A warehouse operator moves stock by hand trucks between storage and packing. It needs an autonomous robot that carries a two-level wire shelf with four totes through aisles where people walk, and that can also carry single heavy loads on its deck. It must lift a shelf off a stand, take it elsewhere and set it down without help.

The shelf is standard: levels of 1,000 × 650 mm on 25.4 mm posts at 960 × 610 mm centres. The totes measure 530 × 366 × 300 mm. Floors are dry indoor concrete, with friction of 0.4 at the poorest. The charger gives 48 V.

We need 300 a year. The maker is a sheet-metal and machine shop. Its mill takes work up to 800 mm long, and it has no press for large mouldings.

| Need | Target |
|---|---|
| Load on the deck | 1,000 kg, its centre up to 500 mm above the deck |
| Load on the shelf | 150 kg a level |
| Load's centre off the deck's middle | up to 150 mm any way, all wheels on the floor, also when braking |
| Speed | 1.4 m/s with the loaded shelf, 0.9 m/s with 1,000 kg |
| From sensing a person to standstill | 1.2 m at most |
| Lift | at least 50 mm, full stroke within 6 s |
| Ramps | 5% |
| Length; width with shelf | 1,250; 750 mm at most |
| Height without shelf, lowered | 290 mm at most |
| Turning on the spot, with shelf | within a 1,350 mm circle |
| Ground clearance | at least 20 mm |
| Mass with empty shelf and totes | 250 kg at most |
| Work on one charge | 8 h, moving half the time |
| Safety | ISO 3691-4; a 70 mm leg seen all round |

## Design

**1. What the load asks**

I allow 205 kg for the robot with its empty shelf, so 1,205 kg rolls. Braking at 0.6 m/s² down a 5% ramp takes 1,205 × (0.6 + 0.49) = 1.3 kN. On friction of 0.4, the driven tyres must then bear 3.3 kN. A load 150 mm off centre puts 9.81 kN × 0.15 m = 1,470 N m into the lift. These two cases shape the machine.

**2. Drive wheels at mid-length**

With a driven axle 400 mm behind the middle, the shelf's far corner sweeps a 1.93 m circle. With two drive wheels at mid-length the circle is 1.21 m, set by the shelf's corner. Four swivel casters carry the ends.

**3. Rockers that turn load into grip**

Six wheels on a rigid frame fail at the foot of a ramp: with casters touching 337 mm ahead and 365 mm behind, the drive wheels hang 337 × 365 / 702 × 0.05 = 8.8 mm clear. Springs strong enough for 3.3 kN would lift the empty robot, which weighs 2.0 kN.

So each drive wheel shares a rocker with the front caster on its side, and the body rests on the two rocker pivots and the rear casters.

- The pivot lies 130 mm ahead of the axle. The tyres then bear 365/495 × 207/337 = 45% of a centred load, and 30% with the load 150 mm aft. The full-load ramp stop asks friction of 0.37 in that worst case.
- It can't move further back. With 1,000 kg at 150 mm ahead and some 160 kg of body, the centre lies 129 mm ahead, just behind the pivot.
- A swing of ±2.5° gives the wheels 10.4 mm against the casters, more than the ramp's 8.8.
- The rocker is 19 mm S355 plate. One 70 mm bore centres both motor and reducer.
- A guide block stands behind the pivot, so the pin is a stub axle on a flange. With 7.3 kN at 29.7 mm, its 24.9 mm root sees about 143 MPa; I estimate 180 at worst, so it is hardened C45. Fatigue at its 1.5 mm root radius, under the chrome, isn't calculated yet and may ask for a thicker pin.

**4. Wheel torque**

Climbing 5% with 1.5% rolling drag takes 770 N, or 29 N m a wheel. A 750 W servo on a 20:1 reducer gives 2.39 × 20 × 0.9 = 43 N m, and 86 peak. The ramp stop asks 49 N m for under two seconds. The reducer bears 100 N m and 6 kN radially; a wheel carries about 4.5 kN with the load ahead and to one side. At 4,000 rpm the 150 mm wheel runs at 1.57 m/s.

**5. One screw lifts, four posts steer**

A scissor with 400 mm arms folded to 100 mm would ask its screw for about 40 kN. An upright ball screw under the deck's centre needs only the load and friction.

- Load and frame are 10.5 kN. Off centre, each of four 40 mm posts takes 370 N m, which is 59 MPa. Their eight bushes press with 4.2 kN each and add 3.3 kN of friction: 13.8 kN in all.
- A 400 W servo, 20:1 in total on a 5 mm lead, could give 24 kN. The driver holds it to 18 kN for the belts' sake.
- A ball screw runs back under load, so the motor has a brake. Two belts connect it. Holding pulls about 160 N, and either belt bears 300.
- A spherical bearing between nut and lift frame lets the frame tilt 10 mrad and shift 0.5 mm. The posts alone steer it, and the screw isn't bent.
- The motor lies flat ahead of a right-angle gearbox, which keeps the robot low.

**6. A core that fits the mill**

The guides must be parallel, but the 1,092 mm base plate is too long for the mill. Spines, bulkheads, keels, lugs and guide blocks therefore form a welded core of 724 × 442 mm. The guide bores and the screw bearing's seats are cut in one set-up. The core is then stitched to the 7.94 mm base plate with little heat.

**7. A shelf that parks itself**

Bolting the shelf on would need a person at each change. Instead, two yokes joined by a tongue rest on the deck's mat. Sockets in the tongue drop over two coned pins, which find them from 11 mm aside. The first 30 mm of lift reach a parked shelf, and the other 30 raise it. The stand isn't in the model yet; fetching and parking without help are to be tested on it. A five-pole sprung contact feeds its pick lights and code reader.

**8. Seeing legs all round**

Two safety scanners stand at opposite corners in a slot, looking out 119.5 mm above the floor. The side panels fall back by 7.5° toward their ends. The hidden wedge at each flank is 63 mm deep at most, less than a leg. Pressure edges round both ends of the base and under the deck's rim have little travel and protect only at creep speed. A depth camera looks ahead.

**9. Power and leads**

The battery is 48 V, 30 Ah. Two contacts at the rear take the charger's 48 V; LiFePO4 cells of 48 V nominal need about 55 V to fill, so unless the charger rises that far, the power board needs a step-up stage. A brake chopper burns what a full battery refuses. Leads run beside the spines, through edged windows in the bulkheads, with loops to the rockers and the deck. A key switch at the rear frees the wheel brakes so that a dead robot can be pushed.

**Making, at 300 a year**

- Plates and brackets: laser-cut and bent S355 and S235. Half-lap slots locate the core's plates for welding.
- Pivot pins, guide posts, hubs, bosses and nut carrier: turned. Pins and posts are also hardened, ground and hard-chromed.
- Rocker bosses: bored after welding, so that heat can't close the bushes.
- Covers: vacuum-formed ABS, routed. They need draft and even walls, and float under wide washers.
- Skirts: 1.9 mm aluminium, laser-cut and rolled.
- Tyres: polyurethane moulded on the hubs.
- Bought: servos, reducers, casters, screw, belts, bearings, battery, scanners, computer, safety controller, shelving.

**Assembly and service**

1. Weld and machine the core, stitch it to the base plate, coat.
2. Press in the guide bushes, fit the posts and their stop washers.
3. Fit the pivot pins, slide on the complete rockers from the sides, add casters.
4. Where the upper screw bearing's outer ring lies below the housing's face, lay a shim on it, so that the cap clamps it. Lower in the screw with its bearing, then fit the boards.
5. Lay the belts on slack, lower in the lift drive, tension with two jack screws.
6. Add battery, sensors, leads, lift frame, covers and deck.

Eight screws free the deck, and four more the battery. The battery, 284 mm long over its ears and 200 wide, then lifts out through a 292 × 208 mm hatch. A skirt comes off to reach a wheel.

**Check against the brief**

One change asked for below, against leaning, has still to be designed and isn't in the model that follows. It holds up the release, as does the reducer maker's word on the flat cut for clearance.

| Target | Verdict |
|---|---|
| 1,000 kg on the deck | To be tested; on paper the lift needs 13.8 kN and has 18 |
| 150 kg a level | To be tested |
| 150 mm off centre, all wheels down | To be tested standing on the level: with the load ahead, the centre lies within about 1 mm of the pivots. **Missed when braking**: at 0.6 m/s² the rear casters lift with the load beyond about 107 mm ahead, and 70 down a 5% ramp; with the loaded shelf at 1.4 m/s², beyond about 100 |
| Speed | Met: 1.57 and 1.0 m/s |
| Stop | 0.88 m plus 0.16 m of response = 1.04 m; to be tested on a poor floor |
| Lift | Met: 60 mm in 4.8 s |
| Ramps | Wheel travel met: 10.4 mm for 8.8. Grip to be tested: a stop asks up to 0.37 of the 0.4 there is |
| Length, width | Met: 1,128 and 679 mm |
| Height | Met: 257 mm over the pins |
| Turning | Met: 1,206 mm |
| Clearance | Not shown yet: left round, the wheel reducers' flanges, 120 mm across, would end 15 mm above the floor. They are cut flat underneath by 7 mm, where no screw sits, which gives 15 + 7 = 22 mm, and 20.8 with a rocker at full swing; the reducers' maker has still to confirm that the case allows it. The 0.8 mm to spare must also cover the tyres' squash and wear, which are to be worked out; if they take more, the flats go deeper. At least 23 mm elsewhere |
| Mass | 205 kg budgeted without totes; the plates may bring it nearer 225, and four totes add 4 × 2.4 = 9.6, some 235 for 250; to be weighed |
| 8 h | To be tested; 1,440 Wh allows 180 W on average. With 1,000 kg at 1 m/s half the time, rolling takes 177 / 0.9 / 2 = 98 W, and electronics and brakes some 60. Losses, starts and lifts must be added up before release; beyond 22 W they need a larger battery |
| ISO 3691-4, 70 mm leg | To be tested, once the safety functions' performance levels are calculated |

The miss when braking is the price of grip: a pivot further ahead would hold the rear casters down but unload the tyres. So each rocker needs a powered strut to the body that presses the rear casters down as soon as one runs light, just hard enough, and lets the rocker go on swinging; on the ramp the pair must give 9.81 kN × (0.15 − 0.07) m = 0.78 kN m. The push takes load off the tyres, so the friction they then need, above all at the foot of a ramp, has to be worked out and tested. A body that leans lands on steel stops at 2.5°, with its nose 6 mm above the floor. The operating instructions have heavy-ended loads travel with that end uphill. Reverse is held to 0.3 m/s, because braking then shifts weight on to the rear casters and off the tyres. The heat of the corner lights' LEDs is to be tested.

design.py (build123d, millimetres) builds the pieces and their assembly, and ends with product, the parts list, where each made piece names the folder of its shop programs. Its other words: bodies: what moves as one, the first standing still; joins: how the copies of a body hold; joints: a tree, each at 0 in the pose drawn; stops: copies that meet at the end of a range; couples: gears, screws, belts and cables; rolls: how it runs on the floor; cables: drawn only; order: each copy with the way it comes from, and how far; show: about six seconds of the product at work; along: threaded on before the wire is fixed; carries: the load of its use; yearly: how many are made in a year; spec: the ratings, loads, sizes and flows of such a product; drives: what moves each axis; tools: tool points with their payload. Part 1 of 4:

FILE: design.py
"""Low shelf-carrying mobile robot: two drive wheels on rockers, four casters and a ball-screw lift for 1,000 kg."""

import functools
import math

from build123d import *


# ---------------------------------------------------------------- sizes: body
BOW = 900  # radius of the bowed ends
BODY_L, BODY_W, BODY_R = 560, 310, 95  # half length, half width, corner radius
SKIRT_Z, STRIP_Z, SLOT_Z, RIM_Z, TOP_Z = 38, 48, 104, 165, 226
SKIRT_T, SKIRT_SEAM = 1.9, 0.6
SWEEP_X, SWEEP_R, SWEEP_FOOT_R = 350, 190, 60  # the skirt sweeps down to a strip round each nose
ARCH_HALF, ARCH_RISE = 85, 16
VENT_X, VENT_Z, VENT = 270, 69, (30, 8)
SKIRT_SCREW_X, SKIRT_SCREW_PITCH, SKIRT_SCREW_Z = 343, 30, 75
STRIP_SCREW_Y, STRIP_SCREW_Z, STRIP_SLOT = 11, 43, 7  # hold the strips' ends at each nose
RED_L, RED_T, RED_R, RED_Y, RED_GAP = 213, 2, 28, 264, 0.8
RED_FLAT, RED_RAKE = 86, 7.5  # beyond the wheel guard the panel falls back, so that the scanners look along it
RED_TAB, RED_LAP = 80, 14  # bonded behind the skirt

# Cover sections: half length, half width, corner radius, height.
RIM_LOW, RIM_HIGH, RIM_EDGE = (543, 310, 94, RIM_Z), (531, 301, 86, TOP_Z), 18
TOP_WALL, END_WALL = 2.9, 2.7  # as formed
RECESS_Z = 216  # seat under the deck
RECESS_LOW, RECESS_HIGH = (456, 236, 64, RECESS_Z), (460, 240, 68, TOP_Z)
CORE_Z = RECESS_Z - TOP_WALL
NOSE_FOOT, NOSE_KNEE, NOSE_HIGH = (557.8, 307.8, 92.8, SKIRT_Z), (557.1, 307.1, 92.1, 51), (522, 304, 110, SLOT_Z)
NOSE_EDGE = 10
CORE_LOW, CORE_HIGH = (448, 261, 48, SLOT_Z), (442, 255, 42, CORE_Z)  # back wall of the scanner slot
END_X = 90  # the end covers stop behind the red panels
BAY_X, BAY_W, BAY_R = (496, 539), 104, 7  # opening for the camera, and behind for the charging block
RELIEF_X, RELIEF_Z = 380, 90  # clears driver, pivot, vent and skirt bracket
BUTTON_Y, BUTTON_Z, BUTTON_D = 160, 78, 22
EYE_Y, EYE_Z, EYE_D, EYE_WINDOW = 192, 60, 8, 12  # docking sensors
EYE_X, EYE_TAB, EYE_L = 516, (20, 4.76), 18  # they stand level on the chassis, and look straight along the robot
LENS_Y, LENS_T, LENS_W, LENS_INSET, LENS_GAP = (135, 272), 15, 42, 1.2, 0.3
LIGHT_TURN, LIGHT_INSET = 12.5, 29  # the light board on its lens
LIGHT_WAY = (173, 187, 6)  # y, z and diameter of the holes for the lights' leads
DECK_L, DECK_W, DECK_R, DECK_Z, DECK_T, MAT_T = 452, 232, 60, 228, 4.76, 3
DOCK_AT, DOCK_BOLTS = (261, -62), (-34, 38)  # contacts between deck and shelf; the unequal screw places clock each half
DOCK_BODY, DOCK_HEAD, DOCK_TAP = (20, 86, 13), (16, 54, DECK_T + MAT_T - 0.5), (5, 10)
DOCK_POLES, DOCK_PITCH, DOCK_PAD = 5, 10, (12, 8, 0.2)  # pilot, 24 V, two serial lines and ground, in a row
DECK_EDGE, EDGE_WAY = (10, 8), (-88, 10)  # safety edge under the deck's rim; y and width of the slot for its lead
DECK_PIN_X, DECK_PIN_D, DECK_PIN_H = 150, 31, 24
DECK_PIN_TIP, DECK_PIN_CONE, DECK_PIN_TAP = 10, 12, (8, 13)  # finds a socket that stands 11 aside

# ---------------------------------------------------------------- sizes: chassis
FLOOR, BASE_T, BASE_INSET, TRIM_W = 33, 7.94, 14, 18  # base plate, and the safety edge that stands 4 proud of the skirts
GROUND = FLOOR - BASE_T
SPINE_X, SPINE_Y, SPINE_T, SPINE_Z = (-424, 300), 123, 9.53, 146  # two lengthwise plates, which end behind the front casters
SPINE_HUMP, HUMP_X = 173, 190  # their height and half length beside the lift
MOTOR_ARCH = (50, 127, 30)  # half width, top and radius of the arch over each wheel motor
BULK_X, BULK_T, BULK_W = 75, 9.53, 221  # two cross plates
GUIDE = (63.5, 69.85, 108)  # bar, welded into each corner of spine and bulkhead and bored from above afterwards
KEEL_Y, KEEL_T, KEEL_H, KEEL_TAP = 45, 15.88, 28, (6, 12)  # two beams between the bulkheads carry the lift's bearing
KEEL_SEAT, KEEL_CUT = KEEL_H - 1, 19.05  # their tops as faced in one set-up with the guides, and the cutter
LAP_Z, LAP_PLAY = 128, 0.4  # the plates cross in half-lap slots
DUCT_Y, DUCT_Z, DUCT = 78, 138, (54, 34, 12)  # cable windows in the bulkheads
CROSS_X, CROSS_Z, CROSS_D, GUARD = 216, 115, 32, (1.2, 3.5)  # cable holes in each spine; wall and lip of the edge strip
RAIL, RAIL_L, RAIL_Y = 15.875, 215, 213  # carries the covers
COVER_SEAT = CORE_Z - END_WALL
RAIL_SCREW_X, PILLAR_X, PILLAR_Y, PILLAR_D, PILLAR_TAP = 195, 416, 60, 15.875, (5, 14)  # cover screws
COVER_HOLE, COVER_WASHER = 7, (5.3, 15, 1.2)  # the formed covers float under wide washers
TAB_T, TAB_R, TAB_W, TAB_FOOT, TAB_TOP = 4.76, 5, 56, 285, 87  # skirt bracket
FENDER_T, FENDER_HALF, FENDER_FOOT, FENDER_TOP = 2.66, 81, 105, 163  # guard over each drive wheel
FENDER_Y, FENDER_BOLT_X, FENDER_BOLT_Y = (250, 305.8), 95, (261, 285)
NOSE_BLOCK, NOSE_INSET, NOSE_TAP, NOSE_PLAY = (28, 40, 15.88), SKIRT_T + 0.1, (3, 7), 0.6  # carries the nose

# ---------------------------------------------------------------- sizes: running gear
WHEEL_D, WHEEL_W, TREAD = 150, 50, 8
AXLE_Z = WHEEL_D / 2
HUB_D, HUB_POCKET, HUB_WEB, HUB_PILOT, HUB_CIRCLE = WHEEL_D - 2 * TREAD, 108, (37, 45), 32, 54
WHEEL_RATIO, REDUCER_L, REDUCER_CIRCLE = 20, 46, 106  # planetary wheel reducer
REDUCER_FLAT = 53  # its flange is cut flat this far below the axle, 22 above the floor; left round it would end at 15
REDUCER_ANGLES = (-15, 15, 75, 105, 165, 195)
# Servo motors: square, length, pilot, bolt circle, screw, shaft, shaft length, key width.
WHEEL_MOTOR = (80, 150, 70, 90, 6, 19, 35, 6)  # standard 80 mm flange
LIFT_MOTOR = (60, 135, 50, 70, 5, 14, 30, 5)  # standard 60 mm flange
MOTOR_FLANGE = 8
# Each rocker shares its load between a drive wheel and a front caster; its pivot lies near the axle, so that the wheel takes the larger part.
# A body that leans forward lands on steel stops under the rockers' tails, with its nose clear of the floor.
ROCKER_Y, ROCKER_T, ROCKER_R, PIVOT_X, SWING = 225, 19.05, 64, 130, 2.5
ROCKER_OUT = ROCKER_Y + ROCKER_T
WHEEL_Y = ROCKER_OUT + REDUCER_L - HUB_WEB[0]
PAD, PAD_X = (40, 19, 4.76), PIVOT_X + 140  # rubber stop before the pivot, for a front caster that drops
BLOCK = (16, 56, 9.53)  # steel stop for a body that leans forward; it reaches out from the rear bulkhead's back
BLOCK_X, BLOCK_Y = -BULK_X - BULK_T - BLOCK[0] / 2, ROCKER_OUT - BLOCK[1] / 2
TAIL_X, TAIL_H, TAIL_R = BLOCK_X - BLOCK[0] / 2, 10, 10  # the rocker's tail lies over it: end, height there, and root radius
ROCKER_KEEL = 33  # lowest edge, under the motor
BOSS_Y, BOSS_L, BOSS_SEAT, BOSS_D = 213, 56, 40, 46
PRESS, RUN, LEAD_IN = 0.04, 0.1, 0.5  # a wrapped bush's interference; running clearance, 0.07 after plating; chamfer
EDGE_BREAK = 0.4  # chamfer on the cut edges of plates and skirts that a hand meets
BUSH_BORE, BUSH_D, BUSH_L, BUSH_FLANGE, BUSH_R = 25, 28, 20, (35, 1.5), 2  # ISO 3547 flanged bush of the pivots
END_PLAY = 0.2  # at each end of the boss
LUG_T, LUG_Y, LUG_H, LUG_R = 9.53, SPINE_Y + GUIDE[1], 84, 6  # its back lies on a front guide block
PIN_FLANGE, PIN_BOLTS, PIN_SPIGOT, PIN_ROOT_R = (72, 9.5), (44, 34), 8, 1.5  # a stub axle, for the guide post stands behind it
PIN_Y = BOSS_Y - BUSH_FLANGE[1] - END_PLAY - PIN_FLANGE[1]  # its seat on the lug, faced after welding
PIN_L = BOSS_L + 2 * (BUSH_FLANGE[1] + END_PLAY)
PIN_THREAD, PIN_STUD, PIN_NECK, PIN_WASHER = 16, 30, (13, 4), (17, 40, 6)  # DIN 7349 washer
CASTER_X, CASTER_Y, CASTER_H, CASTER_D, TRAIL = 330, 205, 92, 75, 35  # the rear casters' place, and the size of all four
FRONT_X, FRONT_Y = 372, 174  # the front ones stand as far ahead as the scanner lets them, to load the drive wheels
CASTER_TREAD, CASTER_GAP = 20, 18  # twin wheels
CASTER_PLATE, CASTER_BOLTS, CASTER_HOLE = (85, 100, 8.5), (60, 80), 162  # standard castor plate
ARM_T, ARM_X, JAW_X = 15.88, 296, 360  # carries a front caster, under the rocker's jaw
SADDLE_T, SADDLE_R, SADDLE_HALF, SADDLE_W = 7.94, 12, 86, 132  # carries a rear caster
SADDLE_NOTCH = (64, 19)  # half width and depth of its outer edge, where the legs are cut back for the scanner

# ---------------------------------------------------------------- sizes: lift
STROKE, OVERRUN, LEAD = 60, 1, 5
FRAME_L, FRAME_W, FRAME_R, FRAME_T, FRAME_GAP = 400, 200, 32, 9.53, 4
FRAME_Z = DECK_Z - FRAME_T
APRON_T, APRON_H = 3.04, 66  # stays inside the covers' opening over the whole stroke
RIB_X, RIB_Y, RIB_T, RIB_H, RIB_TIP = 54, 114, 7.94, 42, 24
HATCH_X, HATCH = 242, (292, 208, 10)  # the battery comes out through the rear one
SIDE_HATCH_AT, SIDE_HATCH = (286, 149), (192, 52, 12)  # over the fuses
FRAME_BOLT_Y, DECK_SCREW_X, MODULE_BOLT_X = 186, (170, 315), (270, 360)  # the M8 holes take other top modules
SEAT_Z = FRAME_Z + 0.5  # the seats of posts and gimbal are faced after welding
# 1,000 kg at 150 off centre puts 370 N m on each post: 60 MPa in it, and its flange joint opens at 540 N m.
# The bushes then bear 4.2 kN each, and at a friction of 0.1 add 3.3 kN to the lift's 10.5.
GUIDE_BUSH = (40, 44, 20)  # ISO 3547
POST_FLANGE, POST_CIRCLE, POST_TAP = (68, 11), 54, (10, 20)
POST_HOLE, POST_PORT = 9.5, 18  # each post finds its place in the lift plate; its screws' heads lie in the deck
POST_L, STOP_WASHER, STOP_WELL = GUIDE[2] + STROKE + 2 * OVERRUN, (10.5, 50, 6), 54  # the washer sinks into the base plate's well
POST_Z = SEAT_Z - POST_FLANGE[1] - POST_L
GUIDE_X, GUIDE_Y = BULK_X + BULK_T + GUIDE[0] / 2, SPINE_Y + GUIDE[1] / 2
GUIDE_Z = POST_Z + STROKE + OVERRUN
HOUSING, HOUSING_R, HOUSING_BOLTS, HOUSING_THROAT = (96, 108, 36), 6, (76, 2 * KEEL_Y), 46
HOUSING_BODY, HOUSING_EAR = 70, 14  # it hangs between the keels, clear of the base plate
KEY_WAY = (12.7, 3)  # lets a key reach the locknut's grub screw
BEARING = (25, 52, 15)  # 7205
HOUSING_Z = FLOOR + KEEL_SEAT + HOUSING_EAR
CAP_D, CAP_T, CAP_CIRCLE, CAP_TAP = 82, 4.76, 66, (5, 14)
SCREW_D, SCREW_Z = 32, (34, 102, 223)  # foot, shoulder and top of the ball screw
LOCKNUT, LOCKNUT_GRUB = (38, 9), (4, 5.5)  # KMK5; its grub screw's size and depth below the face
NUT_Z, NUT_D, NUT_L, NUT_FLANGE, NUT_CIRCLE = 109, 50, 52, (80, 12), 65  # SFU3205
NUT_ANGLES = (-45, 0, 45, 135, 180, 225)
# The lift plate lies on the nut through a spherical bearing, free to tilt 10 mrad and to shift 0.5; the guides alone steer it.
# Two shoulder screws take the nut's 12 N m, and keep the plate from lifting off.
GIMBAL, GIMBAL_BALL = (40, 68, 19), (62, 1.5)  # ISO 12240-2; its sphere, and how far that is centred under its face
CARRIER_D, CARRIER_BORE, CARRIER_COLLAR, CARRIER_TAPS = 82, 34, (94, 18), ((8, 17), (6, 13))
CARRIER_LAND, CARRIER_SPIGOT, CARRIER_CIRCLE = (60, 1.5), (GIMBAL[0] + 0.02, 16), 82
CARRIER_SCREW, SCREW_PORT = (8, 30, 11), 44  # ISO 7379: shoulder, its length, and the thread's; hole for the ball screw's top
CARRIER_Z = NUT_Z + NUT_FLANGE[1]
CARRIER_L = SEAT_Z - GIMBAL[2] - CARRIER_LAND[1] - CARRIER_Z
PULLEY_TEETH, PINION_TEETH, BELT_PITCH, BELT_W, PULLEY_W = 60, 30, 5, 9, 22  # two HTD 5M belts, either of which holds the load
PULLEY_Z, PULLEY_FLANGE = SCREW_Z[1] - PULLEY_W, 1
TRACK_PITCH = (PULLEY_W - PULLEY_FLANGE) / 2  # each belt runs between flanges of its own on the big pulley; the pinion has none
PINION_X = 135.4  # centre distance of a 500 mm belt
LIFT_RATIO, GEAR_PILOT, GEAR_CIRCLE, GEAR_SHAFT, GEAR_AXIS = 10, 40, 52, 14, (65, 63)  # right-angle reducer
STAND_T, STAND_R, STAND_Z, STAND_W, STAND_HALF, STAND_FOOT = 4.76, 5, 114, 68, 44, 88
STAND_BOLTS, STAND_SLACK, STAND_TAKE_UP = (34, 148), 8, 3  # its slots close the centres by 8 to fit the belts
JACK_AT, JACK_HEAD = [(s * STAND_HALF, 68) for s in (1, -1)], 4  # y and z of the screws whose heads push the stand to tension the belts
LIMIT_Z, LIMIT_X = (NUT_Z + 2, NUT_Z + STROKE), -41.5  # home and top; the lower edge of the nut's flange switches both

# ---------------------------------------------------------------- sizes: electrics
BATTERY_X, BATTERY, BATTERY_STEP = -HATCH_X, (256, 200, 175), (50, 97)  # 13 clear of each spine; its low end carries the sockets
BATTERY_EAR, BATTERY_BOLTS = (14, 4), (270, 140)
BATTERY_PLUG_AT, BATTERY_PLUG = (-345, 56), (36, 16, 8)
BOARD_T, BOARD_EDGE, BOARD_HOLE, SPACER_H = 1.6, 4.5, 3.2, 8
DRIVER, POWER, CONTROL, LIGHT = (110, 76), (130, 90), (124, 62), (60, 16)  # board outlines
# Sockets on the boards
DRIVER_PLUGS = {"supply": (-38, -30), "motor": (0, -29), "brake": (34, -32), "encoder": (36, 33), "bus": (-36, 33)}
POWER_PLUGS = {"battery": (-55, 22), "precharge": (-55, -8), "charge": (24, 36), "control": (57, 22), "safety": (57, 7), "computer": (57, -18)}
CONTROL_PLUGS = {  # a row on the left and one on the right, each from the rear to the front, and the two ends
    **{name: (x, 26) for name, x in (("left", -44), ("supply", -30), ("limit 1", -18), ("limit 2", -6), ("eye 4", 8), ("light 1", 18), ("eye 1", 28), ("safe", 42))},
    **{name: (x, -26) for name, x in (("right", -44), ("battery", -30), ("lift", -17), ("shelf", 0), ("eye 2", 15), ("light 2", 25), ("eye 3", 35), ("speaker", 45))},
    "computer": (58, 0), "key": (-57.5, 9), "standby": (-57.5, -8),
}
LIGHT_PLUG = (0, -2)
MOTOR_PLUG_PEGS = ([(10.9, -32.2), (-10.9, -32.2)], 3)
SPREADER_T, SPREADER_BOSS, SPREADER_LAND, GAP_PAD_T = 6, (8, 4), (76, 22, -8), 1
DRIVER_AT = ((-168, 236, 180), (-168, -236, 0), (250, -69, 0))  # left, right and lift: x, y, turn
POWER_AT, SADDLE_Z = (-CASTER_X, -176), CASTER_H + SADDLE_T  # on the right rear saddle
FUSES_AT, FUSES = (-CASTER_X, 156), (100, 56, 30)  # on the left one
CHOPPER_AT, CHOPPER = (-CASTER_X, 224), (100, 44, 32)  # beside the fuses
CONTACTOR_AT, CONTACTOR_BOLTS = (-198, 162), 56
STANDBY_AT, STANDBY = (-198, -162), (50, 50, 46)
CONTROL_AT = (240, 3)
COMPUTER_AT, COMPUTER = (357, -27), (110, 100, 42)
SAFETY_AT, SAFETY = (260, 73), (110, 70, 40)
FUSE_WAYS, SAFETY_WAYS, WAY = 5, 7, (11, 4)  # columns of sockets on their lids; a socket's width and depth
EAR, EAR_EDGE = (10, 4), 12  # length and thickness of a cased unit's ears; their holes from its sides
MOUNT_X, MOUNT_T, MOUNT_Z, MOUNT_W, MOUNT_HALF, MOUNT_FOOT, MOUNT_BOLTS = 487, 2.66, 76, 78, 52, 82, (50, 144)
# Each scanner stands in the slot at a corner and looks along one end and one side, at 119.5 above the floor.
# It sees 265 degrees. The wedge that a red panel hides is 9 wide at the axle and 63 at the far corner, so a 70 leg always shows.
SCANNER_AT, SCANNER_TURN, SCANNER, SCANNER_R = (458, 261), 45, (80, 95), 8  # front left and rear right; width, height, rear corners
SCANNER_WINDOW, SCANNER_BOLTS, SCANNER_TAP = (52, 31), ((34, 44), (-9, 0)), (5, 11)  # foot and height of its window; its screws and their middle
SCANNER_SOCKET, SCANNER_SOCKET_AT = (14, 4), {"supply": (-22, 14), "data": (-22, 34)}  # sunk in its right side
SCANNER_GAP, BREAK_OUT = 1.5, (64, 48)  # round it in the end cover; direction and diameter of the cut that opens the corner
PERCH, PERCH_T = (52, 62, 9), 19.05  # the plinth under it
CAMERA_X, CAMERA, CAMERA_BOLTS = 515.5, (25, 90, 25), 36
RELEASE_D, RELEASE_HOLE, RELEASE_L = 16, 16.5, 36  # key switch that frees the brakes, between the charging contacts
CONTACT_Y, CONTACT_HEAD, CONTACT_D, CONTACT_L, CONTACT_THREAD = 34, (15, 3), 6, 36, 15  # charging contacts at the rear
CONTACT_HOLE, BLOCK_TAP, TERMINAL = 6.2, (4, 12), (1, 9, 12)  # a ring terminal's thickness, offset and barrel
SPEAKER_AT, SPEAKER_BOLTS, ANTENNA_AT = (462, -112), 54, (462, -222)

# ---------------------------------------------------------------- sizes: shelf
SHELF_L, SHELF_W, TUBE_D, TUBE_TOP, TUBE_PITCH, TUBE_GROOVE = 480, 305, 25.4, 1382, 25.4, (1, 1.6)
TUBE_WALL = 1.5  # 16 gauge
SHELF_WIRES, SHELF_RAIL_Z, COLLAR_H, SLEEVE_D, BEAD_Z = 41, (-5.5, -34), 38, (33, 30), 8
MAT_Z = DECK_Z + DECK_T + MAT_T
FOOT_T, FOOT, FOOT_AT = 19.05, (144, 24), (324, 208)  # on its feet the yoke stays 28 above the top cover, and spares a finger
YOKE_T, YOKE_X, YOKE_Z = 7.94, (245, 390), MAT_Z + FOOT_T
TONGUE_EYE, TONGUE_W, TONGUE_END, YOKE_SOCKET = 64, 22, YOKE_X[1] - 6, (35, 33)  # runs under both bars of each yoke, and drops over the deck pins
CUP_D, CUP_H, CUP_DISH, CUP_FLOOR, CUP_BORE = 69, 30, (58, 10), 6, 25.8
TUBE_Z = YOKE_Z + YOKE_T + CUP_FLOOR
GROOVE_Z = [TUBE_TOP - (k + 0.5) * TUBE_PITCH for k in range(1, 43)]
SHELF_Z = tuple(GROOVE_Z[k] - BEAD_Z + COLLAR_H + 1 for k in (40, 19))
TOTE, TOTE_FRAME = (366, 530, 300), 50
TOTE_AT = ((225, 0, SHELF_Z[0]), (-140, 25, SHELF_Z[1]), (232, 25, SHELF_Z[1]))
TUB_AT, TUB_FOOT, TUB_MOUTH, TUB_H = (-208, 0, SHELF_Z[0]), (280, 450), (330, 500), 315
PICK_X, PICK, PICK_KEY_X = 255, (100, 20, 46), 16
PICK_Z = -1 - PICK[2] / 2  # its top lies under the wires, so that a tote slides over it
READER_Y, TIE_Z = -55, (420, 638, 805)

# ---------------------------------------------------------------- threads and helpers
PITCH = {3: 0.5, 4: 0.7, 5: 0.8, 6: 1, 8: 1.25, 10: 1.5, 16: 2}
CLEAR = {3: 3.4, 4: 4.5, 5: 5.5, 6: 6.6, 8: 9, 10: 11, 16: 17.5}
WASHER = {6: (6.4, 12, 1.6)}  # ISO 7089
SINK = 2.24  # head of an ISO 10642 screw, in diameters
UP, DOWN = (Align.CENTER, Align.CENTER, Align.MIN), (Align.CENTER, Align.CENTER, Align.MAX)
SIDES = (1, -1)  # left and right, or front and rear
CUT = Mode.SUBTRACT


def corners(dx, dy, at=(0, 0)):
    """Four points of a rectangular bolt pattern."""
    return [(at[0] + i * dx / 2, at[1] + j * dy / 2) for i in SIDES for j in SIDES]


def circle_of(d, angles, at=(0, 0)):
    """Points on a bolt circle."""
    return [(at[0] + d / 2 * math.cos(math.radians(a)), at[1] + d / 2 * math.sin(math.radians(a))) for a in angles]


def inset_holes(size, at=(0, 0)):
    """A hole in each corner of a board."""
    return corners(size[0] - 2 * BOARD_EDGE, size[1] - 2 * BOARD_EDGE, at)


def ear_pitch(size):
    """The bolt pattern of a cased unit."""
    return size[0] + EAR[0], size[1] - 2 * EAR_EDGE


def holes(points, d):
    """Round holes in the open sketch."""
    with Locations(*points):
        Circle(d / 2, mode=CUT)


def blind_taps(places, d, depth):
    """Tapped holes down from these places in the open part, drilled three pitches deeper."""
    with Locations(*places):
        Cylinder(d / 2, depth, align=DOWN, mode=CUT)
        Cylinder((d - PITCH[d]) / 2, depth + 3 * PITCH[d], align=DOWN, mode=CUT)


def countersinks(places, d):
    """Seats for ISO 10642 heads, down from these places in the open part."""
    with Locations(*places):
        Cone(d / 2, SINK * d / 2, (SINK - 1) * d / 2, align=DOWN, mode=CUT)


def rims(part, z):
    """The edges that lie in the plane at this height."""
    return [e for e in part.edges() if all(abs((e @ u).Z - z) < 0.01 for u in (0, 0.3, 0.6, 1))]


def bow_turn(half_w, corner, bow=BOW):
    """The angle at which a bowed end meets its corner radius."""
    return math.asin((half_w - corner) / (bow - corner))


def side_end(half_l, half_w, corner, bow=BOW):
    """Where a straight side meets its corner radius."""
    return half_l - bow + (bow - corner) * math.cos(bow_turn(half_w, corner, bow))


def plan(half_l, half_w, corner, z=0.0, inset=0.0):
    """The robot's outline: straight sides, bowed ends and round corners."""
    half_l, half_w, corner, bow = half_l - inset, half_w - inset, corner - inset, BOW - inset
    turn, side_x = bow_turn(half_w, corner, bow), side_end(half_l, half_w, corner, bow)
    end_x, end_y = half_l - bow + bow * math.cos(turn), bow * math.sin(turn)
    with BuildSketch(Plane.XY.offset(z)) as outline:
        with BuildLine():
            for s in SIDES:
                Line((-s * side_x, -s * half_w), (s * side_x, -s * half_w))
                RadiusArc((s * side_x, -s * half_w), (s * end_x, -s * end_y), -corner)
                RadiusArc((s * end_x, -s * end_y), (s * end_x, s * end_y), -bow)
                RadiusArc((s * end_x, s * end_y), (s * side_x, s * half_w), -corner)
        make_face()
    return outline.sketch


def between(low, high, z):
    """The cover section at this height, on the slope through two others."""
    return tuple(a + (b - a) * (z - low[3]) / (high[3] - low[3]) for a, b in zip(low, high))


def folded(middle, t, radius, plane=Plane.YZ):
    """The section of a bent strip, from the corners of its middle line and the inside radius."""
    with BuildSketch(plane) as section:
        with BuildLine():
            FilletPolyline(*middle, radius=radius + t / 2)
        trace(line_width=t)
    return section.sketch


def hat(half, foot, height, t):
    """Middle line of a hat section that stands on z = 0."""
    return [(-foot, t / 2), (-half, t / 2), (-half, height - t / 2), (half, height - t / 2), (half, t / 2), (foot, t / 2)]


def mirrored(half):
    """A whole outline from its half on the +x side."""
    return [*half, *((-x, y) for x, y in reversed(half))]


def upright(y, t):
    """Stands a flat piece lengthwise, its middle plane at y."""
    return Pos(0, y + t / 2, 0) * Rot(90, 0, 0)


def crosswise(x, t):
    """Stands a flat piece across the robot, its middle plane at x."""
    return Location(Plane.YZ.offset(x - t / 2))


def outward(side, x, y, z):
    """A place on the left or right whose z points out of the robot and whose y points up."""
    return Location(Plane((x, side * y, z), x_dir=(-side, 0, 0), z_dir=(0, side, 0)))


FLIP = Rot(180, 0, 0)
ENDS = (Rot(0, 0, 0), Rot(0, 0, 180))

# ---------------------------------------------------------------- hole patterns
CASTER_AT = [(x, s * y) for x, y in ((FRONT_X, FRONT_Y), (-CASTER_X, CASTER_Y)) for s in SIDES]
GUIDE_AT = corners(2 * GUIDE_X, 2 * GUIDE_Y)
PILLAR_AT = corners(2 * PILLAR_X, 2 * PILLAR_Y)
COVER_SCREW_AT = corners(2 * RAIL_SCREW_X, 2 * RAIL_Y) + PILLAR_AT
DECK_SCREW_AT = [p for x in DECK_SCREW_X for p in corners(2 * x, 2 * FRAME_BOLT_Y)]
MODULE_BOLT_AT = [p for x in MODULE_BOLT_X for p in corners(2 * x, 2 * FRAME_BOLT_Y)]
DECK_PIN_AT = [(s * DECK_PIN_X, 0) for s in SIDES]
TUBE_AT = corners(2 * SHELF_L, 2 * SHELF_W)
SQUARE, SIX = (45, 135, 225, 315), range(30, 390, 60)
CARRIER_SCREW_AT = circle_of(CARRIER_CIRCLE, (90, 270))
DOCK_SCREW_AT = [(DOCK_AT[0], DOCK_AT[1] + y) for y in DOCK_BOLTS]
POST_SCREW_AT = [p for centre in GUIDE_AT for p in circle_of(POST_CIRCLE, SQUARE, centre)]
BATTERY_SCREW_AT = corners(*BATTERY_BOLTS, (BATTERY_X, 0))
DRIVER_SCREW_AT = [p for x, y, _ in DRIVER_AT for p in inset_holes(DRIVER, (x, y))]
PERCHES = [end * Pos(SCANNER_AT) * Rot(0, 0, SCANNER_TURN) for end in ENDS]
SCANNER_SCREW_AT = corners(*SCANNER_BOLTS[0], SCANNER_BOLTS[1])
PERCH_SCREW_AT = [tuple((perch * Pos(p)).position)[:2] for perch in PERCHES for p in SCANNER_SCREW_AT]
MOUNT_SCREW_AT = [p for s in SIDES for p in corners(*MOUNT_BOLTS, (s * MOUNT_X, 0))]
CONTACTOR_SCREW_AT = circle_of(CONTACTOR_BOLTS, (0, 180), CONTACTOR_AT)
SPEAKER_SCREW_AT = circle_of(SPEAKER_BOLTS, (0, 180), SPEAKER_AT)
ANTENNAS_AT = [(s * ANTENNA_AT[0], s * ANTENNA_AT[1]) for s in SIDES]
POWER_SCREW_AT, CONTROL_SCREW_AT = inset_holes(POWER, POWER_AT), inset_holes(CONTROL, CONTROL_AT)
FOOT_SCREW_AT = CONTACTOR_SCREW_AT + corners(*ear_pitch(STANDBY), STANDBY_AT) + SPEAKER_SCREW_AT + corners(*ear_pitch(COMPUTER)[::-1], COMPUTER_AT) + corners(*ear_pitch(SAFETY), SAFETY_AT)
SADDLE_SCREW_AT = corners(*ear_pitch(FUSES), FUSES_AT) + corners(*ear_pitch(CHOPPER), CHOPPER_AT)
FENDER_SCREW_AT = [p for y in FENDER_BOLT_Y for p in corners(2 * FENDER_BOLT_X, 2 * y)]
STRIP_SCREWS = [Pos(BODY_L - BOW, 0) * Rot(0, 0, s * math.degrees(STRIP_SCREW_Y / BOW)) * Location(Plane.YZ.offset(BOW)) * Pos(0, STRIP_SCREW_Z) for s in SIDES]
SKIRT_SCREW_AT = [(s * SKIRT_SCREW_X + k * SKIRT_SCREW_PITCH / 2, SKIRT_SCREW_Z) for s in SIDES for k in SIDES]
LIGHT_SCREW_AT = [(s * (LIGHT[0] / 2 - BOARD_EDGE), 0) for s in SIDES]
BASE_TAPS = {
    3: DRIVER_SCREW_AT + CONTROL_SCREW_AT,
    4: FOOT_SCREW_AT,
    5: MOUNT_SCREW_AT,
    6: corners(*STAND_BOLTS, (PINION_X, 0)) + FENDER_SCREW_AT + BATTERY_SCREW_AT + ANTENNAS_AT,
}
BASE_SINKS = PILLAR_AT + PERCH_SCREW_AT
FRAME_TAPS = {5: DECK_SCREW_AT, 8: MODULE_BOLT_AT}


# ================================================================ covers
@functools.cache
def top_body(wall=0.0, below=0.0):
    """The top cover's outside; with wall its inside, which runs on below the rim."""
    top, floor = TOP_Z - wall, RECESS_Z - wall
    with BuildPart() as body:
        loft([plan(*between(RIM_LOW, RIM_HIGH, z), wall * 1.03) for z in (RIM_Z - below, top)], ruled=True)
        fillet(rims(body, top), RIM_EDGE - wall)
        loft([plan(*between(RECESS_LOW, RECESS_HIGH, z), -wall * 1.08) for z in (floor, TOP_Z + 2)], ruled=True, mode=CUT)
        fillet(rims(body, floor), 3 + wall)
        fillet(body.faces().sort_by(Axis.Z)[-1].inner_wires()[0].edges(), 7 - wall)
    return body.part


def lift_opening():
    """The opening that the lift frame rises through."""
    with BuildSketch() as opening:
        RectangleRounded(2 * (FRAME_L + FRAME_GAP), 2 * (FRAME_W + FRAME_GAP), FRAME_R + FRAME_GAP)
    return opening.sketch


def make_top_cover():
    with BuildPart() as cover:
        add(top_body())
        add(top_body(TOP_WALL, 1), mode=CUT)
        extrude(lift_opening(), TOP_Z, mode=CUT)
        with Locations(*COVER_SCREW_AT):
            Cylinder(COVER_HOLE / 2, TOP_Z, align=UP, mode=CUT)
        with Locations(*[(RIM_LOW[0] - 40, s * sum(LENS_Y) / 2, RIM_Z + LENS_T) for s in SIDES]):
            Box(120, LENS_Y[1] - LENS_Y[0] + 2 * LENS_GAP, 2 * LENS_T, align=DOWN, mode=CUT)  # notches for the corner lights
    return cover.part


@functools.cache
def end_body(wall=0.0, below=0.0):
    """Both end covers as they are formed, in one sheet; with wall their inside."""
    floor, top, knee = SLOT_Z - wall, CORE_Z - wall, NOSE_KNEE[3] - wall / 3
    with BuildPart() as body:
        foot = [plan(*between(NOSE_FOOT, NOSE_KNEE, z), wall) for z in (SKIRT_Z - below, knee)]
        half_l, *rest = between(NOSE_KNEE, NOSE_HIGH, floor)
        loft([*foot, plan(half_l - wall / 5, *rest, wall)], ruled=True)
        fillet(rims(body, floor), NOSE_EDGE - wall)
        loft([plan(*between(CORE_LOW, CORE_HIGH, z), wall) for z in (floor - 2, top)], ruled=True)
        fillet(rims(body, top), 8 - wall)
        fillet([e for e in rims(body, floor) if abs((e @ 0.5).X) < CORE_LOW[0] + 5 and abs((e @ 0.5).Y) < CORE_LOW[1] + 5], 4 + wall)
    return body.part


@functools.cache
def on_nose(y, z):
    """A place on the front of the end cover, its z along the surface's normal."""
    point, normal = max(end_body().find_intersection_points(Axis((0, y, z), (1, 0, 0))), key=lambda hit: hit[0].X)
    return Location(Plane(point, x_dir=Vector(0, 0, 1).cross(normal), z_dir=normal))


def nose_holes():
    """Place and diameter of the holes for two buttons and two leads, and of the level windows of two docking sensors."""
    square = [(on_nose(s * y, z), d + 0.5) for y, z, d in ((BUTTON_Y, BUTTON_Z, BUTTON_D), LIGHT_WAY) for s in SIDES]
    return square + [(Pos(on_nose(s * EYE_Y, EYE_Z).position) * Rot(0, 90, 0), EYE_WINDOW) for s in SIDES]


def scanner_outline(more=0.0):
    """A scanner seen from above: round in front, toward +x, and square behind."""
    half = SCANNER[0] / 2 + more
    with BuildSketch() as outline:
        with BuildLine():
            FilletPolyline((0, half), (-half, half), (-half, -half), (0, -half), radius=max(SCANNER_R + more, 1))
            ThreePointArc((0, -half), (half, 0), (0, half))
        make_face()
    return outline.sketch


BREAK_OUT_AT = circle_of(SCANNER[0], BREAK_OUT[:1], SCANNER_AT)[0]
NOSE_NOTCH = (NOSE_BLOCK[1] + 2 * NOSE_PLAY, FLOOR + NOSE_BLOCK[2] + NOSE_PLAY)  # width and top


def make_end_cover():
    with BuildPart() as cover:
        add(end_body())
        add(end_body(END_WALL, 1), mode=CUT)
        split(bisect_by=Plane.YZ.offset(END_X))
        extrude(lift_opening(), TOP_Z, mode=CUT)
        with BuildSketch():
            with Locations((sum(BAY_X) / 2, 0)):
                RectangleRounded(BAY_X[1] - BAY_X[0], BAY_W, BAY_R)
            with Locations(*[p for p in COVER_SCREW_AT if p[0] > 0]):
                Circle(COVER_HOLE / 2)
            add(PERCHES[0] * scanner_outline(SCANNER_GAP))
            with Locations(BREAK_OUT_AT):
                Circle(BREAK_OUT[1] / 2)
        extrude(amount=TOP_Z, mode=CUT)
        with Locations(*[(0, s * BODY_W) for s in SIDES]):
            Box(2 * RELIEF_X, 30, RELIEF_Z, align=UP, mode=CUT)
        with Locations((BODY_L, 0)):
            Box(20, *NOSE_NOTCH, align=UP, mode=CUT)
        for place, d in nose_holes():
            with Locations(place):
                Cylinder(d / 2, 20, mode=CUT)
    return cover.part


SWEEP_ANGLE = math.acos(1 - (SLOT_Z - STRIP_Z) / (SWEEP_R + SWEEP_FOOT_R))
SWEEP_TURN = SWEEP_X + SWEEP_R * math.sin(SWEEP_ANGLE)
SWEEP_END = SWEEP_TURN + SWEEP_FOOT_R * math.sin(SWEEP_ANGLE)
SIDE_X = side_end(BODY_L, BODY_W, BODY_R)


def skirt_top(run):
    """Height of the skirt's upper edge at this distance along it from the axle."""
    if run < SWEEP_TURN:
        return SLOT_Z - SWEEP_R + math.sqrt(SWEEP_R**2 - (run - SWEEP_X) ** 2)
    return STRIP_Z + SWEEP_FOOT_R - math.sqrt(SWEEP_FOOT_R**2 - (SWEEP_END - run) ** 2)


def skirt_openings():
    """Wheel arch, vents and screw holes, seen from the side."""
    with BuildSketch() as openings:
        radius = (ARCH_HALF**2 + ARCH_RISE**2) / (2 * ARCH_RISE)
        with Locations((0, SKIRT_Z + ARCH_RISE - radius)):
            Circle(radius)
        with Locations(*[(s * VENT_X, VENT_Z) for s in SIDES]):
            SlotOverall(*VENT)
        with Locations(*SKIRT_SCREW_AT):
            Circle(CLEAR[6] / 2)
    return openings.sketch


def strip_slot():
    with BuildSketch() as slot:
        SlotOverall(STRIP_SLOT, CLEAR[NOSE_TAP[0]])
    return slot.sketch


def make_side_skirt():
    """The right skirt; turned round, it is the left one."""
    middle_r = BODY_R - SKIRT_T / 2
    side = Plane.XZ.offset(BODY_W)
    with BuildPart() as skirt:
        with BuildSketch(side):
            with BuildLine():
                Polyline((SWEEP_X, SLOT_Z), (0, SLOT_Z), (0, SKIRT_Z), (SIDE_X, SKIRT_Z), (SIDE_X, skirt_top(SIDE_X)))
                RadiusArc((SIDE_X, skirt_top(SIDE_X)), (SWEEP_X, SLOT_Z), -SWEEP_R)
            make_face()
        extrude(amount=-SKIRT_T)
        for k in range(13):  # the sweep goes on round the corner
            run = (SWEEP_END - SIDE_X) * k / 12
            across = Plane((SIDE_X, BODY_R - BODY_W, SKIRT_Z), x_dir=(math.sin(run / middle_r), -math.cos(run / middle_r), 0), z_dir=(-math.cos(run / middle_r), -math.sin(run / middle_r), 0))
            with BuildSketch(across):
                with Locations((middle_r, 0)):
                    Rectangle(SKIRT_T, skirt_top(SIDE_X + run) - SKIRT_Z, align=(Align.CENTER, Align.MIN))
        loft()
        with BuildPart() as strip:
            extrude(plan(BODY_L, BODY_W, BODY_R, SKIRT_Z), STRIP_Z - SKIRT_Z)
            extrude(plan(BODY_L, BODY_W, BODY_R, SKIRT_Z, SKIRT_T), STRIP_Z - SKIRT_Z, mode=CUT)
            split(bisect_by=Plane.XZ.offset(SKIRT_SEAM / 2))
            split(bisect_by=across, keep=Keep.BOTTOM)
            extrude(STRIP_SCREWS[1] * strip_slot(), 2 * SKIRT_T, both=True, mode=CUT)
        mirror(about=Plane.YZ)
        extrude(side * skirt_openings(), 2 * SKIRT_T, both=True, mode=CUT)
    return skirt.part


RED_OUT = BODY_W - SKIRT_T
RED_END, RED_SIDE = RED_L - RED_T / 2, RED_T / 2 - RED_OUT
RED_MIDDLE = mirrored([(RED_END, -RED_Y), (RED_END, RED_SIDE + (RED_END - RED_FLAT) * math.tan(math.radians(RED_RAKE))), (RED_FLAT, RED_SIDE)])


def make_red_panel():
    with BuildPart() as panel:
        extrude(folded(RED_MIDDLE, RED_T, RED_R - RED_T, Plane.XY.offset(SLOT_Z + RED_GAP)), RIM_Z - SLOT_Z - 2 * RED_GAP, dir=(0, 0, 1))
        with Locations((0, RED_T / 2 - RED_OUT, SLOT_Z - RED_LAP)):
            Box(2 * RED_TAB, RED_T, RED_LAP + RED_GAP, align=UP)
    return panel.part


LIGHT_AT = Pos(RIM_LOW[0] - BOW, 0) * Rot(0, 0, LIGHT_TURN) * Pos(BOW - LIGHT_INSET, 0) * Rot(0, 0, 90)
LENS_TAPS = [tuple((LIGHT_AT * Pos(p)).position)[:2] for p in LIGHT_SCREW_AT]


def make_lens():
    """The left corner light; turned over, it is the right one."""
    with BuildPart() as lens:
        with BuildSketch():
            add(plan(*RIM_LOW[:3], inset=LENS_INSET))
            add(plan(*RIM_LOW[:3], inset=LENS_W), mode=CUT)
            with Locations((RIM_LOW[0], sum(LENS_Y) / 2)):
                Rectangle(200, LENS_Y[1] - LENS_Y[0], mode=Mode.INTERSECT)
            holes(LENS_TAPS, 3)
        extrude(amount=LENS_T)
    return lens.part


def make_pillar():
    length = COVER_SEAT - FLOOR
    with BuildPart() as pillar:
        Cylinder(PILLAR_D / 2, length, align=UP)
        chamfer(pillar.edges().filter_by(GeomType.CIRCLE), LEAD_IN)
        blind_taps([Pos(0, 0, length), FLIP], *PILLAR_TAP)
    return pillar.part

# ================================================================ chassis: the lift core is welded and machined, then stitched to the base plate
def make_base_plate():
    notch = [(-48, 92), (48, 92), (48, 215), (54, 221), (54, 249), (80, 249), (80, BODY_W), (-80, BODY_W), (-80, 249), (-72, 241), (-72, 217), (-48, 217)]
    with BuildPart() as plate:
        with BuildSketch():
            add(plan(BODY_L, BODY_W, BODY_R, inset=BASE_INSET))
            with BuildSketch(mode=CUT) as well:  # wheel, rocker and motor swing through the plate
                Polygon(*notch, align=None)
                fillet([v for v in well.vertices() if v.Y > SPINE_Y], 4)
                fillet([v for v in well.vertices() if v.Y < SPINE_Y], 20)
                mirror(about=Plane.XZ)
            holes(CASTER_AT, CASTER_HOLE)
            holes([(0, 0)], HOUSING_THROAT)
            holes(GUIDE_AT, STOP_WELL)
            holes(BASE_SINKS, CLEAR[5])
            for d, points in BASE_TAPS.items():
                holes(points, d)
        extrude(amount=BASE_T)
        countersinks([Pos(p) * FLIP for p in BASE_SINKS], 5)
    return plate.part


def make_spine():
    rear, front = SPINE_X
    hump = mirrored([(HUMP_X + SPINE_HUMP - SPINE_Z, SPINE_Z), (HUMP_X, SPINE_HUMP)])
    with BuildPart() as spine:
        with BuildSketch() as profile:
            Polygon((front, FLOOR), (front, SPINE_Z), *hump, (rear, SPINE_Z), (rear, FLOOR), align=None)
            fillet([v for v in profile.vertices() if v.Y > FLOOR + 1], 6)
            RectangleRounded(2 * MOTOR_ARCH[0], 2 * MOTOR_ARCH[1], MOTOR_ARCH[2], mode=CUT)
            with Locations(*[(s * (BULK_X + BULK_T / 2), LAP_Z) for s in SIDES]):
                Rectangle(BULK_T + LAP_PLAY, SPINE_HUMP, align=(Align.CENTER, Align.MIN), mode=CUT)
            holes([(s * CROSS_X, CROSS_Z) for s in SIDES], CROSS_D)
        extrude(amount=SPINE_T)
    return spine.part


def make_bulkhead():
    inner, top = RAIL_Y - RAIL / 2, COVER_SEAT - RAIL
    half = [(BULK_W, FLOOR), (BULK_W, top), (inner, top), (inner, SPINE_Z), (186, SPINE_Z), (162, SPINE_HUMP), (36, SPINE_HUMP), (22, 184)]
    with BuildPart() as bulkhead:
        with BuildSketch() as profile:
            Polygon(*mirrored(half), align=None)
            fillet([v for v in profile.vertices() if v.Y > FLOOR + 1], 4)
            with Locations(*[(s * (SPINE_Y - SPINE_T / 2), LAP_Z) for s in SIDES]):
                Rectangle(SPINE_T + LAP_PLAY, LAP_Z, align=(Align.CENTER, Align.MAX), mode=CUT)
            with Locations((0, PULLEY_Z + PULLEY_W / 2 - 1)):
                RectangleRounded(96, 25, 5, mode=CUT)  # the belts' window
            with Locations(*[(s * DUCT_Y, DUCT_Z) for s in SIDES]):
                RectangleRounded(*DUCT, mode=CUT)
            holes([(0, z) for z in LIMIT_Z], 8)
            holes(JACK_AT, 6)
        extrude(amount=BULK_T)
    return bulkhead.part


def make_keel():
    """It spaces the bulkheads, within the play of their slots."""
    with BuildPart() as keel:
        with BuildSketch():
            Rectangle(2 * BULK_X, KEEL_H, align=(Align.CENTER, Align.MIN))
        extrude(amount=KEEL_T)
        seat = Plane((0, KEEL_SEAT, KEEL_T / 2), x_dir=(1, 0, 0), z_dir=(0, 1, 0))
        with BuildSketch(seat):
            SlotCenterToCenter(HOUSING[0], KEEL_CUT)
        extrude(amount=KEEL_H, mode=CUT)
        blind_taps([Location(seat) * Pos(s * HOUSING_BOLTS[0] / 2, 0) for s in SIDES], *KEEL_TAP)
    return keel.part


PIN_SCREW_AT = corners(*PIN_BOLTS)
LUG_SEAT_D, LUG_SEAT_T = PIN_FLANGE[0] + 2, PIN_Y - LUG_Y


def make_pivot_lug():
    """Welded to the front bulkhead, a guide block and the base plate; the origin is the pivot's axis, on its back."""
    with BuildPart() as lug:
        with BuildSketch() as profile:
            with Locations((0, FLOOR - AXLE_Z)):
                Rectangle(2 * (PIVOT_X - BULK_X - BULK_T), LUG_H, align=(Align.CENTER, Align.MIN))
            fillet(profile.vertices().group_by(Axis.Y)[-1], LUG_R)
            holes([(0, 0)], BUSH_BORE)
            holes(PIN_SCREW_AT, 8)
        extrude(amount=LUG_T)
        with Locations((0, 0, LUG_SEAT_T)):
            Cylinder(LUG_SEAT_D / 2, LUG_T, align=UP, mode=CUT)
        chamfer([e for e in rims(lug, LUG_SEAT_T) if round(2 * e.radius) == BUSH_BORE], LEAD_IN)
    return lug.part


SADDLE_H = SADDLE_Z - FLOOR
SADDLE_MIDDLE = mirrored([(SADDLE_HALF, 0), (SADDLE_HALF, SADDLE_H - SADDLE_T / 2)])
SADDLE_Y = SPINE_Y + SADDLE_W / 2
SADDLE_TAPS = {  # both saddles are drilled alike
    8: corners(*CASTER_BOLTS[::-1], (CASTER_Y - SADDLE_Y, 0)),
    4: [(y - SADDLE_Y, x + CASTER_X) for x, y in SADDLE_SCREW_AT],
    3: [(-y - SADDLE_Y, x + CASTER_X) for x, y in POWER_SCREW_AT],
}


def make_caster_saddle():
    with BuildPart() as saddle:
        extrude(folded(SADDLE_MIDDLE, SADDLE_T, SADDLE_R), SADDLE_W / 2, both=True)
        with Locations(*[(SADDLE_W / 2, s * (SADDLE_NOTCH[0] + SADDLE_HALF / 2)) for s in SIDES]):
            Box(2 * SADDLE_NOTCH[1], SADDLE_HALF, SADDLE_H, align=UP, mode=CUT)
        for d, points in SADDLE_TAPS.items():
            with Locations(*points):
                Cylinder(d / 2, SADDLE_H, align=UP, mode=CUT)
    return saddle.part


TAB_MIDDLE = [(TAB_FOOT, TAB_T / 2), (RED_OUT - TAB_T / 2, TAB_T / 2), (RED_OUT - TAB_T / 2, TAB_TOP - FLOOR)]
TAB_HOLES = [(s * SKIRT_SCREW_PITCH / 2, RED_OUT, SKIRT_SCREW_Z - FLOOR) for s in SIDES]


def make_skirt_bracket():
    with BuildPart() as bracket:
        extrude(folded(TAB_MIDDLE, TAB_T, TAB_R), TAB_W / 2, both=True)
        with Locations(*TAB_HOLES):
            Cylinder(3, 4 * TAB_T, rotation=(90, 0, 0), mode=CUT)
    return bracket.part


FENDER_MIDDLE = hat(FENDER_HALF, FENDER_FOOT, FENDER_TOP - FLOOR, FENDER_T)
FENDER_W = FENDER_Y[1] - FENDER_Y[0]
FENDER_HOLES = [(y - sum(FENDER_Y) / 2, s * FENDER_BOLT_X) for y in FENDER_BOLT_Y for s in SIDES]


def make_wheel_guard():
    """Keeps what the tyre throws off the boards, and backs the skirt. It is screwed on, because the rocker comes out sideways."""
    with BuildPart() as guard:
        extrude(folded(FENDER_MIDDLE, FENDER_T, FENDER_T), FENDER_W / 2, both=True)
        with Locations(*FENDER_HOLES):
            Cylinder(CLEAR[6] / 2, FENDER_T, align=UP, mode=CUT)
    return guard.part


NOSE_TAPS = [Pos(0, 0, -FLOOR) * place * Pos(0, 0, -NOSE_INSET) for place in STRIP_SCREWS]


def nose_block_outline():
    with BuildSketch() as outline:
        add(plan(BODY_L, BODY_W, BODY_R, inset=NOSE_INSET))
        with Locations((BODY_L, 0)):
            Rectangle(2 * NOSE_BLOCK[0], NOSE_BLOCK[1], mode=Mode.INTERSECT)
    return outline.sketch


def make_nose_block():
    """The skirts' strips are screwed to its face, and a knock on the nose goes through it into the base plate."""
    with BuildPart() as block:
        extrude(nose_block_outline(), NOSE_BLOCK[2])
        blind_taps(NOSE_TAPS, *NOSE_TAP)
    return block.part


def make_sensor_tab():
    """Holds a docking sensor level; y = 0 stands on the base plate."""
    width, height = EYE_TAB[0], EYE_Z - FLOOR
    with BuildPart() as tab:
        with BuildSketch():
            Rectangle(width, height, align=(Align.CENTER, Align.MIN))
            with Locations((0, height)):
                Circle(width / 2)
                Circle(EYE_D / 2 + 0.1, mode=CUT)
        extrude(amount=EYE_TAB[1])
    return tab.part


def make_cover_rail():
    with BuildPart() as rail:
        Box(2 * RAIL_L, RAIL, RAIL)
        with Locations(*[(s * RAIL_SCREW_X, 0) for s in SIDES]):
            Hole(2.5)
    return rail.part


# ================================================================ rockers and wheels
ROCKER_TAPS = circle_of(WHEEL_MOTOR[3], SQUARE, (0, AXLE_Z))
ROCKER_HOLES = circle_of(REDUCER_CIRCLE, REDUCER_ANGLES, (0, AXLE_Z))


def belly(x, stop=PAD):
    """A point of the rocker's lower edge, which lies flat on a stop at each end of the swing."""
    return x, FLOOR + stop[2] + 0.05 + abs(x - PIVOT_X) * math.tan(math.radians(SWING))


def make_rocker():
    keel, jaw, top = ROCKER_KEEL, CASTER_H + ARM_T, AXLE_Z + ROCKER_R
    with BuildPart() as rocker:
        with BuildSketch() as profile:
            with BuildLine():
                heel, root = (-math.sqrt(ROCKER_R**2 - (AXLE_Z - keel) ** 2), keel), (-ROCKER_R, AXLE_Z)
                tail = [root, (TAIL_X, belly(TAIL_X, BLOCK)[1] + TAIL_H), belly(TAIL_X, BLOCK), belly(-ROCKER_R, BLOCK)]
                Polyline(*tail, heel, (42, keel), belly(55), belly(PIVOT_X), belly(ARM_X), (ARM_X, jaw), (JAW_X, jaw), (JAW_X, jaw + 10), (ARM_X, top - 4), (0, top))
                RadiusArc((0, top), root, -ROCKER_R)
            make_face()
            fillet(profile.vertices().sort_by_distance((*root, 0))[0], TAIL_R)
            holes([(0, AXLE_Z)], WHEEL_MOTOR[2])  # one bore centres motor and reducer
            holes([(PIVOT_X, AXLE_Z)], BOSS_SEAT)
            holes(ROCKER_TAPS, WHEEL_MOTOR[4])
            holes(ROCKER_HOLES, CLEAR[6])
        extrude(amount=ROCKER_T)
        seats = [e for e in rocker.edges().filter_by(GeomType.CIRCLE) if round(2 * e.radius) in (WHEEL_MOTOR[2], BOSS_SEAT)]
        chamfer(seats, LEAD_IN)
    return rocker.part


def make_caster_arm():
    """It reaches inward from under the rocker's jaw; the origin is the caster's axis."""
    half, inner, root, outer = CASTER_PLATE[0] / 2, -CASTER_PLATE[1] / 2, ARM_X - FRONT_X, ROCKER_OUT + 6 - FRONT_Y
    with BuildPart() as arm:
        with BuildSketch() as profile:
            Polygon((root, 30), (-half - 4, inner), (half, inner), (half, -inner), (JAW_X + 8 - FRONT_X, outer), (root, outer), align=None)
            fillet([v for v in profile.vertices() if v.X > root + 1], 10)
            holes(corners(*CASTER_BOLTS), 8)
        extrude(amount=ARM_T)
    return arm.part


BOSS_STEP = ROCKER_OUT - BOSS_Y


def make_pivot_boss():
    """Welded into the rocker and bored afterwards, so that the bushes keep their clearance."""
    with BuildPart() as boss:
        Cylinder((BOSS_SEAT - RUN) / 2, BOSS_STEP, align=UP)
        with Locations((0, 0, BOSS_STEP)):
            Cylinder(BOSS_D / 2, BOSS_L - BOSS_STEP, align=UP)
        Hole(BUSH_D / 2)
        chamfer(rims(boss, 0) + rims(boss, BOSS_L), LEAD_IN)
    return boss.part


def make_pivot_pin():
    """A stub axle. z = 0 is the face of its flange that bears on the lug; a washer, drawn against its outer shoulder, keeps the rocker on."""
    journal, root = BUSH_BORE - RUN, PIN_FLANGE[1]
    shoulder = root + PIN_L
    with BuildPart() as pin:
        Cylinder(PIN_FLANGE[0] / 2, root, align=UP)
        chamfer(rims(pin, 0) + rims(pin, root), LEAD_IN)
        Cylinder(journal / 2, PIN_SPIGOT, align=DOWN)
        Cylinder(journal / 2, shoulder, align=UP)
        for z, radius in ((root, PIN_ROOT_R), (0, LEAD_IN)):
            fillet(min(rims(pin, z), key=lambda e: e.radius), radius)
        chamfer(rims(pin, -PIN_SPIGOT) + rims(pin, shoulder), 1)
        with Locations((0, 0, shoulder)):
            Cylinder(PIN_NECK[0] / 2, PIN_NECK[1], align=UP)
        with Locations((0, 0, shoulder + PIN_STUD)):
            Cylinder(PIN_THREAD / 2, PIN_STUD - PIN_NECK[1], align=DOWN)
        chamfer(rims(pin, shoulder + PIN_STUD), 1.5)
        with Locations(*PIN_SCREW_AT):
            Hole(CLEAR[8] / 2)
    return pin.part


def make_stop_pad():
    with BuildPart() as pad:
        Box(*PAD, align=UP)
    return pad.part


def make_stop_block():
    with BuildPart() as block:
        with BuildSketch():
            RectangleRounded(*BLOCK[:2], 2)
        extrude(amount=BLOCK[2])
    return block.part


HUB_HOLES = circle_of(HUB_CIRCLE, SIX)


def make_wheel_hub():
    with BuildPart() as hub:
        Cylinder(HUB_D / 2, WHEEL_W, align=UP)
        Cylinder(HUB_POCKET / 2, HUB_WEB[0], align=UP, mode=CUT)
        with Locations((0, 0, HUB_WEB[1])):
            Cylinder(HUB_POCKET / 2, WHEEL_W, align=UP, mode=CUT)
        Hole(HUB_PILOT / 2)
        chamfer([min(rims(hub, z), key=lambda e: e.radius) for z in (0, *HUB_WEB, WHEEL_W)], LEAD_IN)  # both mouths of pocket and pilot
        with Locations(*HUB_HOLES):
            Hole(CLEAR[8] / 2)
    return hub.part


def make_tyre():
    with BuildPart() as tyre:
        Cylinder(WHEEL_D / 2, WHEEL_W, align=UP)
        fillet(tyre.edges().filter_by(GeomType.CIRCLE), 5)
        Hole(HUB_D / 2)
    return tyre.part


# ================================================================ lift
CAP_SCREW_AT = circle_of(CAP_CIRCLE, SQUARE)


def make_bearing_housing():
    with BuildPart() as housing:
        with BuildSketch():
            RectangleRounded(*HOUSING[:2], HOUSING_R)
            holes(corners(*HOUSING_BOLTS), CLEAR[6])
            holes([(0, 0)], HOUSING_THROAT)
        extrude(amount=HOUSING[2])
        with Locations(*[(0, s * HOUSING_BODY) for s in SIDES]):
            Box(HOUSING[0], HOUSING_BODY, HOUSING[2] - HOUSING_EAR, align=UP, mode=CUT)  # rebates, which lie on the keels
        with Locations((0, 0, HOUSING[2])):
            Cylinder(BEARING[1] / 2, 2 * BEARING[2], align=DOWN, mode=CUT)
        chamfer([e for e in rims(housing, HOUSING[2]) if e.geom_type == GeomType.CIRCLE and e.radius > 20], LEAD_IN)
        blind_taps([(*p, HOUSING[2]) for p in CAP_SCREW_AT], *CAP_TAP)
        Box(KEY_WAY[0], HOUSING[1], KEY_WAY[1], align=UP, mode=CUT)
    return housing.part


def make_bearing_cap():
    with BuildPart() as cap:
        with BuildSketch():
            Circle(CAP_D / 2)
            holes([(0, 0)], HOUSING_THROAT)
            holes(CAP_SCREW_AT, CLEAR[5])
        extrude(amount=CAP_T)
        countersinks([(*p, CAP_T) for p in CAP_SCREW_AT], 5)
    return cap.part


NUT_SCREW_AT = circle_of(NUT_CIRCLE, NUT_ANGLES)
CARRIER_SOCKET = (NUT_D + 0.1, NUT_L - NUT_FLANGE[1] + 2)


CARRIER_TOP = CARRIER_L + CARRIER_LAND[1] + CARRIER_SPIGOT[1]


def make_nut_carrier():
    """Bolted to the ball nut; the gimbal's inner ring is pressed on its spigot, down to the land."""
    with BuildPart() as carrier:
        Cylinder(CARRIER_D / 2, CARRIER_L, align=UP)
        with Locations((0, 0, CARRIER_L)):
            Cylinder(CARRIER_COLLAR[0] / 2, CARRIER_COLLAR[1], align=DOWN)
            Cylinder(CARRIER_LAND[0] / 2, CARRIER_LAND[1], align=UP)
        Cylinder(CARRIER_SPIGOT[0] / 2, CARRIER_TOP, align=UP)
        chamfer(rims(carrier, CARRIER_TOP), LEAD_IN)
        Hole(CARRIER_BORE / 2)
        Cylinder(CARRIER_SOCKET[0] / 2, CARRIER_SOCKET[1], align=UP, mode=CUT)
        chamfer(rims(carrier, 0), LEAD_IN)
        blind_taps([Pos(p) * FLIP for p in NUT_SCREW_AT], *CARRIER_TAPS[0])
        blind_taps([(*p, CARRIER_L) for p in CARRIER_SCREW_AT], *CARRIER_TAPS[1])
    return carrier.part


STAND_MIDDLE = hat(STAND_HALF, STAND_FOOT, STAND_Z - FLOOR, STAND_T)
GEAR_SCREW_AT = circle_of(GEAR_CIRCLE, SQUARE)
STAND_SLOT, STAND_SLOT_AT = STAND_SLACK + STAND_TAKE_UP, corners(*STAND_BOLTS, ((STAND_SLACK - STAND_TAKE_UP) / 2, 0))
